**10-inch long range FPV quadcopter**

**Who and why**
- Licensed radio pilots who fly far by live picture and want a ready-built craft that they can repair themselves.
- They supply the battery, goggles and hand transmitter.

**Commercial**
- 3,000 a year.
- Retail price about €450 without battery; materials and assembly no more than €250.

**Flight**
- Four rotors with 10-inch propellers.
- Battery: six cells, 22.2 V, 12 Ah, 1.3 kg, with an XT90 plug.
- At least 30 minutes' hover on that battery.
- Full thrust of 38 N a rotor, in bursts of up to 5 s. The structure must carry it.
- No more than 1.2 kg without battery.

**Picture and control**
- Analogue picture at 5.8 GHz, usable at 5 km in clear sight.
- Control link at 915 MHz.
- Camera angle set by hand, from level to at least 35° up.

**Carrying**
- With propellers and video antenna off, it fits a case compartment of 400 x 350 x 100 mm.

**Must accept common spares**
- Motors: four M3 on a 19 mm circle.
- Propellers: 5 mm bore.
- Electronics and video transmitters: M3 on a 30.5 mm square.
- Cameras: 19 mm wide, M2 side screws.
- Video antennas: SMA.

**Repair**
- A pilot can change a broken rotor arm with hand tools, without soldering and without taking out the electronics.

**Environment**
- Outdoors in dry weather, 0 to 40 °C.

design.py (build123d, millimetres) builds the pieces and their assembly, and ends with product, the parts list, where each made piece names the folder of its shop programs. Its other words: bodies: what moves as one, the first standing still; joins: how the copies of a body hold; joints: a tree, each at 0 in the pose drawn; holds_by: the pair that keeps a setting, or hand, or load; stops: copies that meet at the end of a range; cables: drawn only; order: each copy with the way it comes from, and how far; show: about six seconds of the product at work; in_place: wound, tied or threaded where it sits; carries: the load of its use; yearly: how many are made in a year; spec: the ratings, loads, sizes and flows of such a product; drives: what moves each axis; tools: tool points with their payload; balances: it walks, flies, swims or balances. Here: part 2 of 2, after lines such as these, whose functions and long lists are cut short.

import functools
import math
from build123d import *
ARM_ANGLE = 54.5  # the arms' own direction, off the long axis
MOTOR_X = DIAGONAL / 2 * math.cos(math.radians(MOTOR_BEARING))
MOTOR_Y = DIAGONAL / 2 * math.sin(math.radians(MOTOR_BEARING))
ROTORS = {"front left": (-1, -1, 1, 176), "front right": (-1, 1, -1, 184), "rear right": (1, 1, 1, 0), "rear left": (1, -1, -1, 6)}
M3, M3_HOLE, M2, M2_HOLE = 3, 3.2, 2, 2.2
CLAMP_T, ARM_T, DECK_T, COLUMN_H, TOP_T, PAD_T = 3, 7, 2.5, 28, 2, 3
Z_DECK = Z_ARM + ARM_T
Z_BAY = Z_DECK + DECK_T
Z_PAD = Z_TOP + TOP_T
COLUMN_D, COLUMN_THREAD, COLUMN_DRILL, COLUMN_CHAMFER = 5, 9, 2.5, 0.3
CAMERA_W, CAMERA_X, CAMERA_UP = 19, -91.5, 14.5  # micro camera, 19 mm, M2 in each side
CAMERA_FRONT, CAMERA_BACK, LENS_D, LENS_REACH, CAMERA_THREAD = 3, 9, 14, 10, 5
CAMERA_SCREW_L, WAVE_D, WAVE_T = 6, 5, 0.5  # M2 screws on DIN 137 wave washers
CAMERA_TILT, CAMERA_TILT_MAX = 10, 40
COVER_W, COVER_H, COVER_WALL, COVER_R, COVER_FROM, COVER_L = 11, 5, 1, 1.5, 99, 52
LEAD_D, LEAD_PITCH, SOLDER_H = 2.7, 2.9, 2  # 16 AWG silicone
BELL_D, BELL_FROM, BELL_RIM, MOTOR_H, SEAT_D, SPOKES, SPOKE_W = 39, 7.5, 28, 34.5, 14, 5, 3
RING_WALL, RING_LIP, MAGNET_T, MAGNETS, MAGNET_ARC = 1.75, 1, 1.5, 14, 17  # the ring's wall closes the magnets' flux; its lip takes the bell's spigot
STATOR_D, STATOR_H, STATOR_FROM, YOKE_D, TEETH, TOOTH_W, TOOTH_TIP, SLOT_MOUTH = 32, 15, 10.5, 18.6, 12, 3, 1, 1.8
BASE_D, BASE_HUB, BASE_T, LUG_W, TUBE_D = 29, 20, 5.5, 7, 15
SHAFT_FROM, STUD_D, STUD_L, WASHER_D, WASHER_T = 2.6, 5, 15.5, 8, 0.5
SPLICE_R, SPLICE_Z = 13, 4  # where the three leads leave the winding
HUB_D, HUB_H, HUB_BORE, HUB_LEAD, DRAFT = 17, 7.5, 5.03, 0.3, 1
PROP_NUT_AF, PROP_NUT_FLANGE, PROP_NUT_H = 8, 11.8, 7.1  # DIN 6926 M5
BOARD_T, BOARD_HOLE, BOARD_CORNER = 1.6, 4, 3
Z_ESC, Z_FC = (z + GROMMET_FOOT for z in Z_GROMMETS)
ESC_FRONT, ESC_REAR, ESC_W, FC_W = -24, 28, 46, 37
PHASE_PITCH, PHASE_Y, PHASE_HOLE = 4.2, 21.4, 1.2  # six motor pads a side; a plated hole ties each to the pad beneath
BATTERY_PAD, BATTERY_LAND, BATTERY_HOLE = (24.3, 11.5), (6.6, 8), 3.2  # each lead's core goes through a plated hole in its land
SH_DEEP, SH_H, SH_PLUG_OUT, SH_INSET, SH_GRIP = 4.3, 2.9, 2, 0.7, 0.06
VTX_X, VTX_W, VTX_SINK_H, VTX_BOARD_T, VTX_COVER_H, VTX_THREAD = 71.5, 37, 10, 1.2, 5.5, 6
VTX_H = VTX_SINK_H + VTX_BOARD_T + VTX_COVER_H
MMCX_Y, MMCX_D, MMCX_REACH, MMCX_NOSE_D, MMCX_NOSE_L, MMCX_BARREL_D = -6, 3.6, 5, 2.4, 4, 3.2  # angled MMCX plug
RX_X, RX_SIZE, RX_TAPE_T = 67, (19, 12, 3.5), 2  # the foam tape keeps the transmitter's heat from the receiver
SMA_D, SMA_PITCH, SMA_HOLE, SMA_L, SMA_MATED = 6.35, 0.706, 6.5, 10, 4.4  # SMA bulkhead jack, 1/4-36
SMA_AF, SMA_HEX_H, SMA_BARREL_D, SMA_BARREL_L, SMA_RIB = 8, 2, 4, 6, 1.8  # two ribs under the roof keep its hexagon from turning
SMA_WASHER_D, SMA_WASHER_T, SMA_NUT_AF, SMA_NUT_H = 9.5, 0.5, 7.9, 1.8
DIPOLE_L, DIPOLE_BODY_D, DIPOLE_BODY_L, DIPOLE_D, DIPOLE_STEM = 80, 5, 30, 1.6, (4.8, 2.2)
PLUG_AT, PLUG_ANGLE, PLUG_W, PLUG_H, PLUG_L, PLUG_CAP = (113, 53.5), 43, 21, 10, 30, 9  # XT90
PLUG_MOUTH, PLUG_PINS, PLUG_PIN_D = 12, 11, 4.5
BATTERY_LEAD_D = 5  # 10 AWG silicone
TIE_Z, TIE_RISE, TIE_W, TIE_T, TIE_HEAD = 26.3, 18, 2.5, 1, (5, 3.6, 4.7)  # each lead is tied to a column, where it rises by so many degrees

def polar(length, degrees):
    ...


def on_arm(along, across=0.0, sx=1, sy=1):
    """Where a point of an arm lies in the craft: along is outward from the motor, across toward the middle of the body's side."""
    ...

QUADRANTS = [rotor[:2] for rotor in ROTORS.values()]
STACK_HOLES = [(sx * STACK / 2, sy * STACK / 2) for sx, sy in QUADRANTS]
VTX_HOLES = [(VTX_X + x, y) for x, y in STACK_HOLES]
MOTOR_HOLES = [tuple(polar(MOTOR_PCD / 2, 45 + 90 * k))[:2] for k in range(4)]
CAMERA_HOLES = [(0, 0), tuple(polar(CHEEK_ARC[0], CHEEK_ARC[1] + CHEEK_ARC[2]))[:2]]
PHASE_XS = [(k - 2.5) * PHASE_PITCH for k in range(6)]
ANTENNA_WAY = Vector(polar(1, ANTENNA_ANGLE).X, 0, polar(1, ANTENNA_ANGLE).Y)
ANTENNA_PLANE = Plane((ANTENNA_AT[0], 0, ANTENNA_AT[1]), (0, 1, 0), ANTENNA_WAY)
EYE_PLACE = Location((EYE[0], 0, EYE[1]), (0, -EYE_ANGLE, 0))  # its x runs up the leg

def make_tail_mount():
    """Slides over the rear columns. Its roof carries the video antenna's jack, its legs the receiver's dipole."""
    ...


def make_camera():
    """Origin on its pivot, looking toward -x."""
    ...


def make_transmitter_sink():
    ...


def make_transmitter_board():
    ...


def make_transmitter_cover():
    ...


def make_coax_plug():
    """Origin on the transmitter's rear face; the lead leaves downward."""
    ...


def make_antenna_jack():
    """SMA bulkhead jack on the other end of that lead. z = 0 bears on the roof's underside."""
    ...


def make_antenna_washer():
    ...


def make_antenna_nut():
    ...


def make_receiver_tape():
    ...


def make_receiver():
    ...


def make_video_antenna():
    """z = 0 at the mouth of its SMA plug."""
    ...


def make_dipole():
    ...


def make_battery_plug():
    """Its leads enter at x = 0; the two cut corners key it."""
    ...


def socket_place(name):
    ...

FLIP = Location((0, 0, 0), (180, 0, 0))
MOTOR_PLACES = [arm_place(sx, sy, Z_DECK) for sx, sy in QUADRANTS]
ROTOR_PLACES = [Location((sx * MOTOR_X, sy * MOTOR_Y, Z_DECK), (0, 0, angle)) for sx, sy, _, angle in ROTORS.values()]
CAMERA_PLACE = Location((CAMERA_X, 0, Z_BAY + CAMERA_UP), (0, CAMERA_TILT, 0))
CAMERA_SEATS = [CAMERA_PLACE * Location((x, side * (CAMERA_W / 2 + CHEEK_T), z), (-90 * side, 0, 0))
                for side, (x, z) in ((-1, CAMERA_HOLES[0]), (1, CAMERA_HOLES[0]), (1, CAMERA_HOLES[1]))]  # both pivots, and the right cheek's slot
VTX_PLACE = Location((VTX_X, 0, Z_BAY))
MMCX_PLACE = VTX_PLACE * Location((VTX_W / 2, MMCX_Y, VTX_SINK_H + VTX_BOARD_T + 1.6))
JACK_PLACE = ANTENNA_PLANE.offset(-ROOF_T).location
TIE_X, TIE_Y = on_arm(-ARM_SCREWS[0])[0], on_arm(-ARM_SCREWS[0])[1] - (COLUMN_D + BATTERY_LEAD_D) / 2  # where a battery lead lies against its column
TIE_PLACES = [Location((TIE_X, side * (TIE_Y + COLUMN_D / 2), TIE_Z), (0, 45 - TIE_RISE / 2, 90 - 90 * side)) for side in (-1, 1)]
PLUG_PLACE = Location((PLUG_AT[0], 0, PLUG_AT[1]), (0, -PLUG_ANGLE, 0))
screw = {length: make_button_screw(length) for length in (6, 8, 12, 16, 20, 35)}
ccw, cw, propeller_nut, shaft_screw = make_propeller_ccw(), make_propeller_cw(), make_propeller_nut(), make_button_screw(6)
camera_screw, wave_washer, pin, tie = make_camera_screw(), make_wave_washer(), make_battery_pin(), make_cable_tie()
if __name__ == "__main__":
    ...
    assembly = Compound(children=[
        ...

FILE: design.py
        *[place * Location((0, 0, SHAFT_FROM - WASHER_T)) * FLIP * shaft_screw for place in ROTOR_PLACES],  # Shaft screw
        *[place * Location((0, 0, MOTOR_H)) * ccw for place in ROTOR_PLACES[0::2]],  # Propeller CCW
        *[place * Location((0, 0, MOTOR_H)) * cw for place in ROTOR_PLACES[1::2]],  # Propeller CW
        *[place * Location((0, 0, MOTOR_H + HUB_H)) * propeller_nut for place in ROTOR_PLACES],  # Propeller nut
        CAMERA_PLACE * make_camera(),  # Camera-1
        *[seat * wave_washer for seat in CAMERA_SEATS],  # Camera washer
        *[seat * Location((0, 0, WAVE_T)) * camera_screw for seat in CAMERA_SEATS],  # Camera screw
        VTX_PLACE * make_transmitter_sink(),  # Transmitter heat sink-1
        VTX_PLACE * make_transmitter_board(),  # Transmitter board-1
        VTX_PLACE * make_transmitter_cover(),  # Transmitter cover-1
        *[Location((*p, Z_DECK)) * FLIP * screw[6] for p in VTX_HOLES],  # Transmitter screw
        MMCX_PLACE * make_coax_plug(),  # Coax plug-1
        Location((RX_X, 0, Z_BAY + VTX_H)) * make_receiver_tape(),  # Receiver tape-1
        Location((RX_X, 0, Z_BAY + VTX_H + RX_TAPE_T)) * make_receiver(),  # Receiver-1
        Location() * make_tail_mount(),  # Tail mount-1
        JACK_PLACE * make_antenna_jack(),  # Antenna jack-1
        ANTENNA_PLANE.location * make_antenna_washer(),  # Antenna washer-1
        ANTENNA_PLANE.offset(SMA_WASHER_T).location * make_antenna_nut(),  # Antenna nut-1
        JACK_PLACE * Location((0, 0, SMA_L - SMA_MATED)) * make_video_antenna(),  # Video antenna-1
        EYE_PLACE * make_dipole(),  # Receiver antenna-1
        *[place * tie for place in TIE_PLACES],  # Cable tie
        PLUG_PLACE * make_battery_plug(),  # Battery plug-1
        *[PLUG_PLACE * Location((0, side * PLUG_PINS / 2, 0)) * pin for side in (-1, 1)],  # Battery pin
    ])


# ---- Product ----

def copies(name, first, last=None):
    return [f"{name}-{k}" for k in range(first, (last or first) + 1)]


def share(name, rotor, each=1):
    """The copies of a piece that belong to that rotor (0 to 3)."""
    return copies(name, rotor * each + 1, (rotor + 1) * each)


def stator_parts(k):
    return [*share("Motor base", k), *share("Stator core", k), *share("Stator winding", k), *share("Bearing outer ring", k, 2)]


def rotor_parts(k):
    single = [c for name in ("Motor bell", "Flux ring", "Motor shaft", "Shaft O-ring", "Shaft washer", "Shaft screw") for c in share(name, k)]
    return [*single, *share("Bearing inner ring", k, 2), *share("Magnet", k, MAGNETS)]


def propeller(k):
    return f"Propeller {'CW' if k % 2 else 'CCW'}-{k // 2 + 1}"


def thread(d, pitch, start, end, male=False):
    return {"male": male, "d": d, "pitch": pitch, "from": list(start), "to": list(end)}


def bought(name, material, finish, grams, **more):
    return {"bought": name, "material": material, "finish": finish, "grams": grams, **more}


def at(place, *point):
    return list((place * Location(point)).position)


def way(place, *direction):
    return list((place * Location(direction)).position - place.position)


def wire(d, colour, *points):
    """points: (place, direction) on the frame, or with the body's name before them."""
    return {"d": d, "finish": f"{colour} plastic", "through": [[p[0] if len(p) == 3 else "frame", list(p[-2]), list(Vector(*p[-1]).normalized())] for p in points]}


def phase_lead(sx, sy, k):
    """From the winding along the arm, through the cover, round the column and down to its pad; k = 0 is the lead nearest the body's side."""
    across, inward, pad = (1 - k) * LEAD_PITCH, polar(-1, ARM_ANGLE), PHASE_XS[3 + k]
    along = lambda s, z: ((*on_arm(-s, across, sx, sy), Z_DECK + z), (sx * inward.X, sy * inward.Y, 0))
    placed = lambda p, d: ((sx * p[0], sy * p[1], p[2]), (sx * d[0], sy * d[1], d[2]))
    return wire(LEAD_D, "black", along(SPLICE_R, SPLICE_Z), along(40, LEAD_D / 2 + 0.2), along(70, LEAD_D / 2 + 0.2), along(COVER_FROM - 2, COVER_H / 2), along(COVER_FROM + COVER_L - 2, COVER_H / 2),
                placed((33 + k, 31.5 - k * LEAD_PITCH, 22.5 + 0.6 * k), (-1, -0.15, 0.75)), placed((17 + 2 * k, 30 - k * LEAD_PITCH, 28.5 - 0.2 * k), (-1, -0.25, 0)),
                placed((pad + 0.6, PHASE_Y, Z_ESC + BOARD_T + SOLDER_H), (-0.7, -0.6 + 0.2 * k, -0.6)))


def solder_joint(x, side):
    """The tinned end of a motor lead, on its pad."""
    top = Z_ESC + BOARD_T
    return {**wire(LEAD_D, "", ((x + math.copysign(0.3, x), side * PHASE_Y, top + SOLDER_H), (-0.15 * math.copysign(1, x), 0, -1)), ((x, side * PHASE_Y, top), (0, 0, -1))), "finish": "steel"}


def battery_core(side):
    """The tinned core of a battery lead, bent down through its land."""
    x, y = BATTERY_PAD
    return {**wire(BATTERY_HOLE - 0.2, "", ((x, side * y, Z_ESC + BOARD_T + BATTERY_LEAD_D - 1), (0, 0, -1)), ((x, side * y, Z_ESC - 1), (0, 0, -1))), "finish": "steel"}


def battery_lead(side, colour):
    """Tied to the column behind its land, which takes a pull on the plug."""
    x, y = BATTERY_PAD
    placed = lambda p, d: ((p[0], side * p[1], p[2]), (d[0], side * d[1], d[2]))
    return wire(BATTERY_LEAD_D, colour, placed((x, y, Z_ESC + BOARD_T + BATTERY_LEAD_D / 2), (1, 0.8, 0)), placed((TIE_X, TIE_Y, TIE_Z), (1, 0, math.tan(math.radians(TIE_RISE)))),
                placed((47, 13.6, 32.8), (1, -0.15, 0.55)), placed((62, 11.2, 37.7), (1, -0.16, 0.08)), placed((76, 8.7, 37.9), (1, -0.25, 0)),
                placed((90, 3.9, 37.9), (1, -0.26, 0.08)), placed((102, 2.6, 43), (1, 0, 0.85)),
                (at(PLUG_PLACE, 0, side * 4, 0), way(PLUG_PLACE, 1, side * 0.2, 0)), (at(PLUG_PLACE, PLUG_CAP, side * PLUG_PINS / 2, 0), way(PLUG_PLACE, 1, 0, 0)))


def pole(name, offset, leaving=1):
    place = socket_place(name)
    return at(place, SH_PLUG_OUT, offset, SH_H / 2), way(place, leaving, 0, 0)


def camera_lead(k, colour):
    """Twisted along the front bay; a loop behind the camera pays out as it tilts. k: -1, 0 or 1 across the three wires."""
    apart, (x, y, z), radius, drop = k * 0.9, (-71, 0.5, 24), 3.5, 3.2
    twist = [(Vector(-28 - 4 * n, 7.5 - 0.75 * n, 26.5 - 0.28 * n), polar(apart, 90 * n), polar(apart * math.pi / 2, 90 * n + 90)) for n in range(10)]
    loop = [(Vector(x, y + radius, z + apart - drop * n / 4) + polar(radius, -90 - 90 * n), polar(2 * math.pi * radius, 180 - 90 * n) - (0, 0, drop * (0 < n < 4))) for n in range(5)]
    return wire(SIGNAL_D, colour, pole("camera", k), *((p + (0, *tuple(off)[:2]), (-4, turn.X - 0.75, turn.Y - 0.28)) for p, off, turn in twist), *loop,
                ("camera", at(CAMERA_PLACE, CAMERA_BACK + 1.5, k, -4), way(CAMERA_PLACE, -1, 0, 0)))


SIGNAL_D = 0.8  # 28 AWG silicone
Z_VTX_PLUG, Z_RX = Z_BAY + VTX_SINK_H + VTX_BOARD_T + SH_H, Z_BAY + VTX_H + RX_TAPE_T + RX_SIZE[2] / 2

# Rails
#   VBAT, 22.2 V (25.2 full), from the pack's XT90 through two 10 AWG leads to the speed controller: 15.5 A in a hover, 88 A for long (22 A a motor), 260 A for 5 s (65 A a motor).
#     Those 5 s warm the leads by 70 K. There is no fuse: the flight controller reads the shunts, and after 5 s throttles back to the plug's 90 A.
#     Each channel of the speed controller also falls back to 22 A by itself after 5 s, and stays there until the leads have cooled.
#     A 1000 uF can, a ceramic capacitor at each half bridge and a 26 V suppressor diode take the ripple and the spikes.
#     Four half-bridge triples of 60 A, each to its motor by three 16 AWG leads. No brakes or encoders: the bridges brake, and follow the back EMF.
#     VBAT goes on through the eight-pole harness to the flight controller (0.8 A).
#   12 V, 2 A at most, from a converter on the flight controller: video transmitter (six-pole lead, two poles each for plus and ground, 1 A).
#     The lead's control wire keeps the transmitter at 25 mW until the craft is armed, so that it stays cool on the ground.
#   10 V and 3.3 V on the speed controller, for its gate drivers and microcontrollers.
#   5 V, 2 A at most, from the flight controller's converter: camera (three-pole lead, 0.15 A), receiver (four-pole lead, 0.1 A).
#   3.3 V, 0.6 A at most, on the flight controller: microcontroller, inertial sensor, barometer, text overlay and log memory.
#   The harness also carries four throttle signals, the current reading and telemetry. Each radio has a coaxial lead to its antenna.
#   There is no stop button: disarming, or loss of the link, stops the motors, and the plug isolates the craft.
cables = [
    *(phase_lead(*q, k) for q in QUADRANTS for k in range(3)),
    *(solder_joint(x, side) for x in PHASE_XS for side in (-1, 1)),
    battery_lead(-1, "red"), battery_lead(1, "black"), battery_core(-1), battery_core(1),
    *(wire(SIGNAL_D, colour, pole("esc", k - 3.5), ((ESC_FRONT - 6, 3.5 - k, (Z_ESC + Z_FC) / 2 + BOARD_T + SH_H / 2), (0, 0, 1)), pole("fc", k - 3.5, -1))
      for k, colour in enumerate(("black", "red", "white", "green", "yellow", "blue", "orange", "grey"))),
    *(camera_lead(k, colour) for k, colour in zip((-1, 0, 1), ("yellow", "red", "black"))),
    *(wire(SIGNAL_D, colour, pole("video", k - 2.5), ((30, k + 0.5, 33), (1, -0.15, 0.05)), ((48, k - 2.5, 33), (1, 0, 0)), ((VTX_X - VTX_W / 2 - 0.8, k - 2.5, Z_VTX_PLUG), (0, 0, -1)))
      for k, colour in enumerate(("red", "red", "black", "black", "yellow", "green"))),
    *(wire(SIGNAL_D, colour, pole("radio", k), ((40, k - 3.5, 37.5), (1, 0, 0)), ((RX_X - RX_SIZE[0] / 2, k - 2, Z_RX), (1, 0, 0)))
      for k, colour in zip((-1.5, -0.5, 0.5, 1.5), ("red", "black", "white", "green"))),
    # The video pigtail is 60 mm long; what is over lies in a coil on the deck
    wire(1.4, "black", (at(MMCX_PLACE, MMCX_REACH + 1.8, 0, -3.6), (1, 0, -2)), *((Vector(97.8, 0.5, 18 - 0.5 * n) + polar(5.8, 45 * n), polar(1, 45 * n + 90) - (0, 0, 0.1 * (n < 6))) for n in range(7)),
         ((107.5, -1.5, 18), (1, 0.4, 0.8)), (at(JACK_PLACE, 0, 0, -SMA_HEX_H - SMA_BARREL_L), ANTENNA_WAY)),
    wire(1.1, "black", ((RX_X + RX_SIZE[0] / 2, 0, Z_RX), (1, 0, 0)), ((98, 2, 33), (1, 0.15, -0.2)), ((109, 4, 28), (1, 0.1, -0.7)), ((119, 3.5, 24.5), (1, -0.3, 0)),
         (at(EYE_PLACE, DIPOLE_STEM[0], 0, 0), way(EYE_PLACE, -1, 0, 0))),
]

LAMINATE = {"material": "phenolic laminate", "finish": "#2b2b2d plastic"}
CARBON = {"material": "carbon fibre laminate", "finish": "#1c1d1f plastic"}
MOTOR = "brushless outrunner motor 3215, 900 KV, 25.2 V 65 A, shaft M5"
VTX = "5.8 GHz video transmitter 2.5 W, 7 to 26 V, with heat sink"
XT90 = "XT90 battery plug, male, 90 A, with cap"
KV, VOLTS, IDLE_AMPS, WINDING_OHMS = 900, 22.2, 1.5, 0.078
LASTING_AMPS, AMPS, PEAK_AMPS = 22, 60, 65  # a motor: what its winding and its share of the plug bear for long; the speed controller's rating; for 5 s
RPM = KV * (VOLTS - AMPS * WINDING_OHMS)  # at full throttle
TORQUE_PER_AMP = 60 / (2 * math.pi * KV)
THRUST, PACK_KG, CRAFT_KG = 38, 1.3, 1.05  # N a rotor; six-cell 12 Ah pack; the craft without it
UP, DOWN = [0, 0, 1], [0, 0, -1]


def put(parts, direction=UP, travel=50):
    return {"put": parts, "from": list(direction), "travel": travel}


def board_steps(name, first_grommet, *soldered):
    return {"group": name, "steps": [{"put": [f"{name}-1"]}, *soldered, put(copies("Grommet", first_grommet, first_grommet + 3), DOWN, 12)]}


product = {
    "name": "10-inch long range FPV quadcopter",
    "yearly": 3000,
    "balances": True,  # it flies
    "pieces": {
        "Arm": {"folder": "arm", **CARBON},
        "Clamp plate": {"folder": "clamp_plate", **LAMINATE},
        "Key plate": {"folder": "key_plate", **CARBON},
        "Deck": {"folder": "deck", **LAMINATE},
        "Top plate": {"folder": "top_plate", **LAMINATE},
        "Camera cheek": {"folder": "camera_cheek", **LAMINATE},
        "Column": {"folder": "column", "material": "aluminium 6061-T6", "finish": "black anodised",
                   "threads": [thread(M3, 0.5, (0, 0, 0), (0, 0, COLUMN_THREAD)), thread(M3, 0.5, (0, 0, COLUMN_H), (0, 0, COLUMN_H - COLUMN_THREAD))]},
        "Battery pad": {"folder": "battery_pad", "material": "rubber EPDM", "finish": "#303033 rubber"},
        "Lead cover": {"folder": "lead_cover", "material": "PVC", "finish": "black plastic"},
        "Tail mount": {"folder": "tail_mount", "material": "TPU", "finish": "black plastic"},
        "Propeller CCW": {"folder": "propeller_ccw", "material": "PA6-GF30", "finish": "#3a3a3d plastic"},
        "Propeller CW": {"folder": "propeller_cw", "material": "PA6-GF30", "finish": "#3a3a3d plastic"},
        "Speed controller": {"folder": "speed_controller", "material": "FR4", "finish": "black plastic"},
        "Flight controller": {"folder": "flight_controller", "material": "FR4", "finish": "black plastic"},
        "Press nut": {"bought": "CLINCH M3"},
        "Root screw": {"bought": "ISO7380 M3x16"},
        "Arm screw": {"bought": "ISO7380 M3x20"},
        "Plate screw": {"bought": "ISO7380 M3x8", "finish": "stainless steel"},
        "Stack screw": {"bought": "ISO7380 M3x35", "finish": "blackened steel"},
        "Motor screw": {"bought": "ISO7380 M3x12", "finish": "blackened steel"},
        "Transmitter screw": {"bought": "ISO7380 M3x6"},
        "Camera screw": {"bought": "ISO4762 M2x6", "finish": "stainless steel"},
        "Camera washer": {"bought": "DIN137 M2", "finish": "blackened steel"},
        "Stack spacer": bought("nylon spacer M3, 6 x 1", "PA6", "black plastic", 0.02),
        "Lock nut": {"bought": "ISO10511 M3", "finish": "blackened steel"},
        "Propeller nut": bought("flanged nylon-insert lock nut M5, aluminium", "aluminium 7075", "black anodised", 0.8, threads=[thread(STUD_D, 0.8, (0, 0, 0), (0, 0, PROP_NUT_H))]),
        "Grommet": bought("silicone damping grommet M3 x 8, for a 4 mm hole", "silicone", "black rubber", 0.15),
        "Capacitor": bought("electrolytic capacitor 1000 uF 35 V, low ESR, 12.5 x 20", "aluminium", "#55555a plastic", 4),
        "Harness socket": bought("JST SH socket SM08B-SRSS-TB, 1 A", "PA6", "#e8e2cf plastic", 0.2),
        "Harness plug": bought("JST SH plug SHR-08V-S, 1 A", "PA6", "white plastic", 0.1),
        "Video socket": bought("JST SH socket SM06B-SRSS-TB, 1 A", "PA6", "#e8e2cf plastic", 0.15),
        "Video plug": bought("JST SH plug SHR-06V-S, 1 A", "PA6", "white plastic", 0.08),
        "Radio socket": bought("JST SH socket SM04B-SRSS-TB, 1 A", "PA6", "#e8e2cf plastic", 0.1),
        "Radio plug": bought("JST SH plug SHR-04V-S, 1 A", "PA6", "white plastic", 0.05),
        "Camera socket": bought("JST SH socket SM03B-SRSS-TB, 1 A", "PA6", "#e8e2cf plastic", 0.1),
        "Camera plug": bought("JST SH plug SHR-03V-S, 1 A", "PA6", "white plastic", 0.05),
        "Motor base": bought(MOTOR, "aluminium 7075", "black anodised", 8, threads=[thread(M3, 0.5, (*p, 0), (*p, BASE_T)) for p in MOTOR_HOLES]),
        "Stator core": bought(MOTOR, "silicon steel", "#24402f paint", 40),
        "Stator winding": bought(MOTOR, "copper", "copper", 26),
        "Bearing outer ring": bought(MOTOR, "bearing steel", "steel", 1.1),
        "Bearing inner ring": bought(MOTOR, "bearing steel", "steel", 0.6),
        "Motor bell": bought(MOTOR, "aluminium 7075", "black anodised", 5.5),
        "Flux ring": bought(MOTOR, "steel", "#232325 paint", 30),
        "Magnet": bought(MOTOR, "neodymium N52H", "nickel", 0.85),
        "Motor shaft": bought(MOTOR, "stainless steel 420", "steel", 9,
                              threads=[thread(STUD_D, 0.8, (0, 0, MOTOR_H), (0, 0, MOTOR_H + STUD_L), True), thread(M3, 0.5, (0, 0, SHAFT_FROM), (0, 0, SHAFT_FROM + 8))]),
        "Shaft O-ring": bought(MOTOR, "rubber NBR", "black rubber", 0.02),
        "Shaft washer": bought(MOTOR, "brass", "brass", 0.2),
        "Shaft screw": bought(MOTOR, "steel", "steel", 0.5, threads=[thread(M3, 0.5, (0, 0, 0), (0, 0, -6), True)]),  # comes set in thread lock
        "Camera": bought("analogue FPV camera 19 mm, 5 V 0.15 A, with brass M2 inserts", "ABS", "black plastic", 8,
                         threads=[thread(M2, 0.4, (x, side * CAMERA_W / 2, z), (x, side * (CAMERA_W / 2 - CAMERA_THREAD), z)) for side in (-1, 1) for x, z in CAMERA_HOLES]),
        "Transmitter heat sink": bought(VTX, "aluminium", "black anodised", 16, threads=[thread(M3, 0.5, (*p, 0), (*p, VTX_THREAD)) for p in STACK_HOLES]),
        "Transmitter board": bought(VTX, "FR4", "gold", 6),
        "Transmitter cover": bought(VTX, "aluminium", "black anodised", 6),
        "Coax plug": bought("MMCX angle plug, 50 ohm", "brass", "gold", 1),
        "Antenna jack": bought("SMA bulkhead jack, 50 ohm, crimp", "brass", "gold", 2.5, threads=[thread(SMA_D, SMA_PITCH, (0, 0, 0), (0, 0, SMA_L), True)]),
        "Antenna washer": bought("panel washer 1/4 inch, 9.5 x 0.5", "brass", "blackened steel", 0.15),
        "Antenna nut": bought("thin panel nut 1/4-36, hexagon 7.9, 1.8 thick, brass", "brass", "blackened steel", 0.39, threads=[thread(SMA_D, SMA_PITCH, (0, 0, 0), (0, 0, SMA_NUT_H))]),
        "Receiver tape": bought("double-sided silicone foam tape, 2 mm, 150 C", "foam", "black rubber", 0.1),
        "Cable tie": bought("cable tie 2.5 x 100, nylon, 80 N", "pa66", "black plastic", 0.3, flexible=True),
        "Receiver": bought("915 MHz control receiver, 5 V 0.1 A, sleeved", "FR4", "#4a4038 plastic", 1.5),
        "Video antenna": bought("5.8 GHz circular polarised antenna, 150 mm, SMA plug", "PC", "black plastic", 11, threads=[thread(SMA_D, SMA_PITCH, (0, 0, 0), (0, 0, SMA_MATED))]),
        "Receiver antenna": bought("915 MHz T dipole antenna, 80 mm", "PVC", "black plastic", 3),
        "Battery plug": bought(XT90, "PA6", "#f2c53d plastic", 5),
        "Battery pin": bought(XT90, "brass", "gold", 1.4),
    },
    "bodies": {
        "frame": ["Deck-1"],
        **{name: [*rotor_parts(k), propeller(k), *share("Propeller nut", k)] for k, name in enumerate(ROTORS)},
        "camera": ["Camera-1", *copies("Camera screw", 1, 3), *copies("Camera washer", 1, 3)],
    },
    "joins": [
        *([c, "Deck-1", "press"] for c in copies("Press nut", 1, 8)),
        *([f"Lead cover-{k}", f"Arm-{k}", "glue"] for k in range(1, 5)),  # double-sided tape
        ["Battery pad-1", "Top plate-1", "glue"],  # self-adhesive
        *(["Receiver tape-1", c, "glue"] for c in ("Transmitter cover-1", "Receiver-1")),
        *([f"Camera cheek-{k}", plate, "press"] for k in (1, 2) for plate in ("Deck-1", "Top plate-1")),
        ["Cable tie-1", "Column-4", "tie"], ["Cable tie-2", "Column-3", "tie"],
        ["Capacitor-1", "Speed controller-1", "glue"],  # a bead of silicone between can and edge spares the legs
        *([c, "Speed controller-1", "solder"] for c in ("Capacitor-1", "Harness socket-1")),
        *([c, "Flight controller-1", "solder"] for c in ("Harness socket-2", "Video socket-1", "Radio socket-1", "Camera socket-1")),
        *([f"{name} plug-{k}", f"{name} socket-{k}", "press"] for name, count in (("Harness", 2), ("Video", 1), ("Radio", 1), ("Camera", 1)) for k in range(1, count + 1)),
        ["Coax plug-1", "Transmitter cover-1", "press"],  # clicks in on a spring ring
        *(["Tail mount-1", c, "press"] for c in ("Column-7", "Column-8", "Receiver antenna-1")),
    ],
    "joints": [
        *({"name": f"{name} rotor", "type": "hinge", "on": "frame", "moves": name, "at": [sx * MOTOR_X, sy * MOTOR_Y, Z_DECK + STATOR_FROM + STATOR_H / 2], "axis": UP}
          for name, (sx, sy, _, _) in ROTORS.items()),
        {"name": "camera tilt", "type": "hinge", "on": "frame", "moves": "camera", "at": at(CAMERA_PLACE, 0, 0, 0), "axis": [0, 1, 0],
         "range": [-CAMERA_TILT, CAMERA_TILT_MAX - CAMERA_TILT], "holds_by": ["Camera-1", "Camera cheek-1"]},  # its three screws are slackened to set it, and drawn tight to clamp its flanks
    ],
    "stops": [{"joint": "camera tilt", "at": end - CAMERA_TILT, "between": ["Camera screw-3", "Camera cheek-2"]} for end in (0, CAMERA_TILT_MAX)],
    "drives": [{"joint": f"{name} rotor", "by": [f"Stator core-{k}", f"Flux ring-{k}"], "speed": round(RPM * 6, -2),
                "rated": round(TORQUE_PER_AMP * (LASTING_AMPS - IDLE_AMPS), 2), "peak": round(TORQUE_PER_AMP * (PEAK_AMPS - IDLE_AMPS), 2)} for k, name in enumerate(ROTORS, 1)],
    "tools": [{"on": "Battery pad-1", "at": [0, 0, Z_PAD + PAD_T], "payload_kg": PACK_KG}],  # the pilot binds the pack on with two straps round the top plate
    "cables": cables,
    "order": [
        {"put": ["Clamp plate-1"]},
        put(["Key plate-1"]),
        {"group": "deck", "steps": [{"put": ["Deck-1"]}, put(copies("Press nut", 1, 8), UP, 10)]},
        put(["@deck"]),
        put(copies("Stack screw", 1, 4), DOWN, 40),  # a quarter turn slack until the arms are in
        # Each arm slides in between the plates, which keep it level, until its vee stops it under the holes
        *(step for k, place in enumerate(MOTOR_PLACES) for step in (put(share("Arm", k), way(place, 1, 0, 0), 35), put(share("Root screw", k), DOWN, 20))),
        # Each column is held by its knurl while its screw is driven
        *(step for k, screw in enumerate([*copies("Arm screw", 1, 4), *copies("Plate screw", 1, 4)]) for step in (put(share("Column", k)), put([screw], DOWN, 25))),
        *(put([*stator_parts(k), *rotor_parts(k)]) for k in range(4)),
        put(copies("Motor screw", 1, 16), DOWN, 15),
        put(copies("Lead cover", 1, 4)),  # slid over the motor's leads first
        board_steps("Speed controller", 1, put(["Harness socket-1", "Capacitor-1"], UP, 12)),
        put(copies("Stack spacer", 1, 4)),
        put(["@Speed controller"]),
        {"put": copies("Cable tie", 1, 2), "in_place": "tied"},
        board_steps("Flight controller", 5, put(["Harness socket-2", "Video socket-1", "Radio socket-1"], UP, 10), put(["Camera socket-1"], DOWN, 10)),
        put(["@Flight controller"]),
        put(copies("Lock nut", 1, 4)),
        put([*copies("Harness plug", 1, 2), "Camera plug-1"], (-1, 0, 0), 10),
        put(["Video plug-1", "Radio plug-1"], (1, 0, 0), 7),
        put(["Transmitter heat sink-1", "Transmitter board-1", "Transmitter cover-1"]),
        put(copies("Transmitter screw", 1, 4), DOWN, 10),
        put(["Receiver tape-1"]),
        put(["Receiver-1"]),
        {"group": "nose", "steps": [{"put": ["Camera-1"]}, *(put([f"Camera {part}-1"], (0, -1, 0), 10) for part in ("cheek", "washer", "screw")),
                                    put(["Camera cheek-2"], (0, 1, 0), 10), *(put(copies(f"Camera {part}", 2, 3), (0, 1, 0), 10) for part in ("washer", "screw"))]},
        put(["@nose"]),
        # The dipole's lead goes through one eye first, and the dipole after it
        {"group": "tail", "steps": [{"put": ["Tail mount-1"]}, put(["Receiver antenna-1"], (0, 1, 0), 55), put(["Antenna jack-1"], -ANTENNA_WAY, 15),
                                    put(["Antenna washer-1"], ANTENNA_WAY, 10), put(["Antenna nut-1"], ANTENNA_WAY, 10)]},
        put(["@tail"]),
        put(["Coax plug-1"], (1, 0, 0), 6),
        put(["Top plate-1"], UP, 8),
        put(copies("Plate screw", 5, 12), UP, 12),
        put(["Battery pad-1"]),
        put(["Video antenna-1"], ANTENNA_WAY, 10),
        put(["Battery plug-1", *copies("Battery pin", 1, 2)]),  # has hung on its tied leads since the speed controller went in, and is bent up now
        put([propeller(k) for k in range(4)], UP, 25),
        put(copies("Propeller nut", 1, 4), UP, 15),
    ],
    "show": [
        {"move": {"camera tilt": CAMERA_TILT_MAX - CAMERA_TILT}, "seconds": 1},
        {"move": {f"{name} rotor": spin * 360 for name, (_, _, spin, _) in ROTORS.items()}, "seconds": 1, "steady": True},
        {"move": {f"{name} rotor": spin * 1800 for name, (_, _, spin, _) in ROTORS.items()}, "seconds": 2, "steady": True},
        {"move": {f"{name} rotor": spin * (3600 + 360 * sx) for name, (sx, _, spin, _) in ROTORS.items()}, "seconds": 2, "steady": True},
    ],
    "carries": [{"on": ["Battery pad-1"], "newtons": round(len(ROTORS) * THRUST * PACK_KG / (PACK_KG + CRAFT_KG))}],  # the pack, at full thrust
    "spec": {"grams": round(1000 * CRAFT_KG), "volts": VOLTS, "mates": [["Deck-1", "holes 30.5"], ["Arm-1", "PCD 19"]],
             "loads": [{"on": "Motor base-1", "newtons": THRUST, "way": UP}]},
}
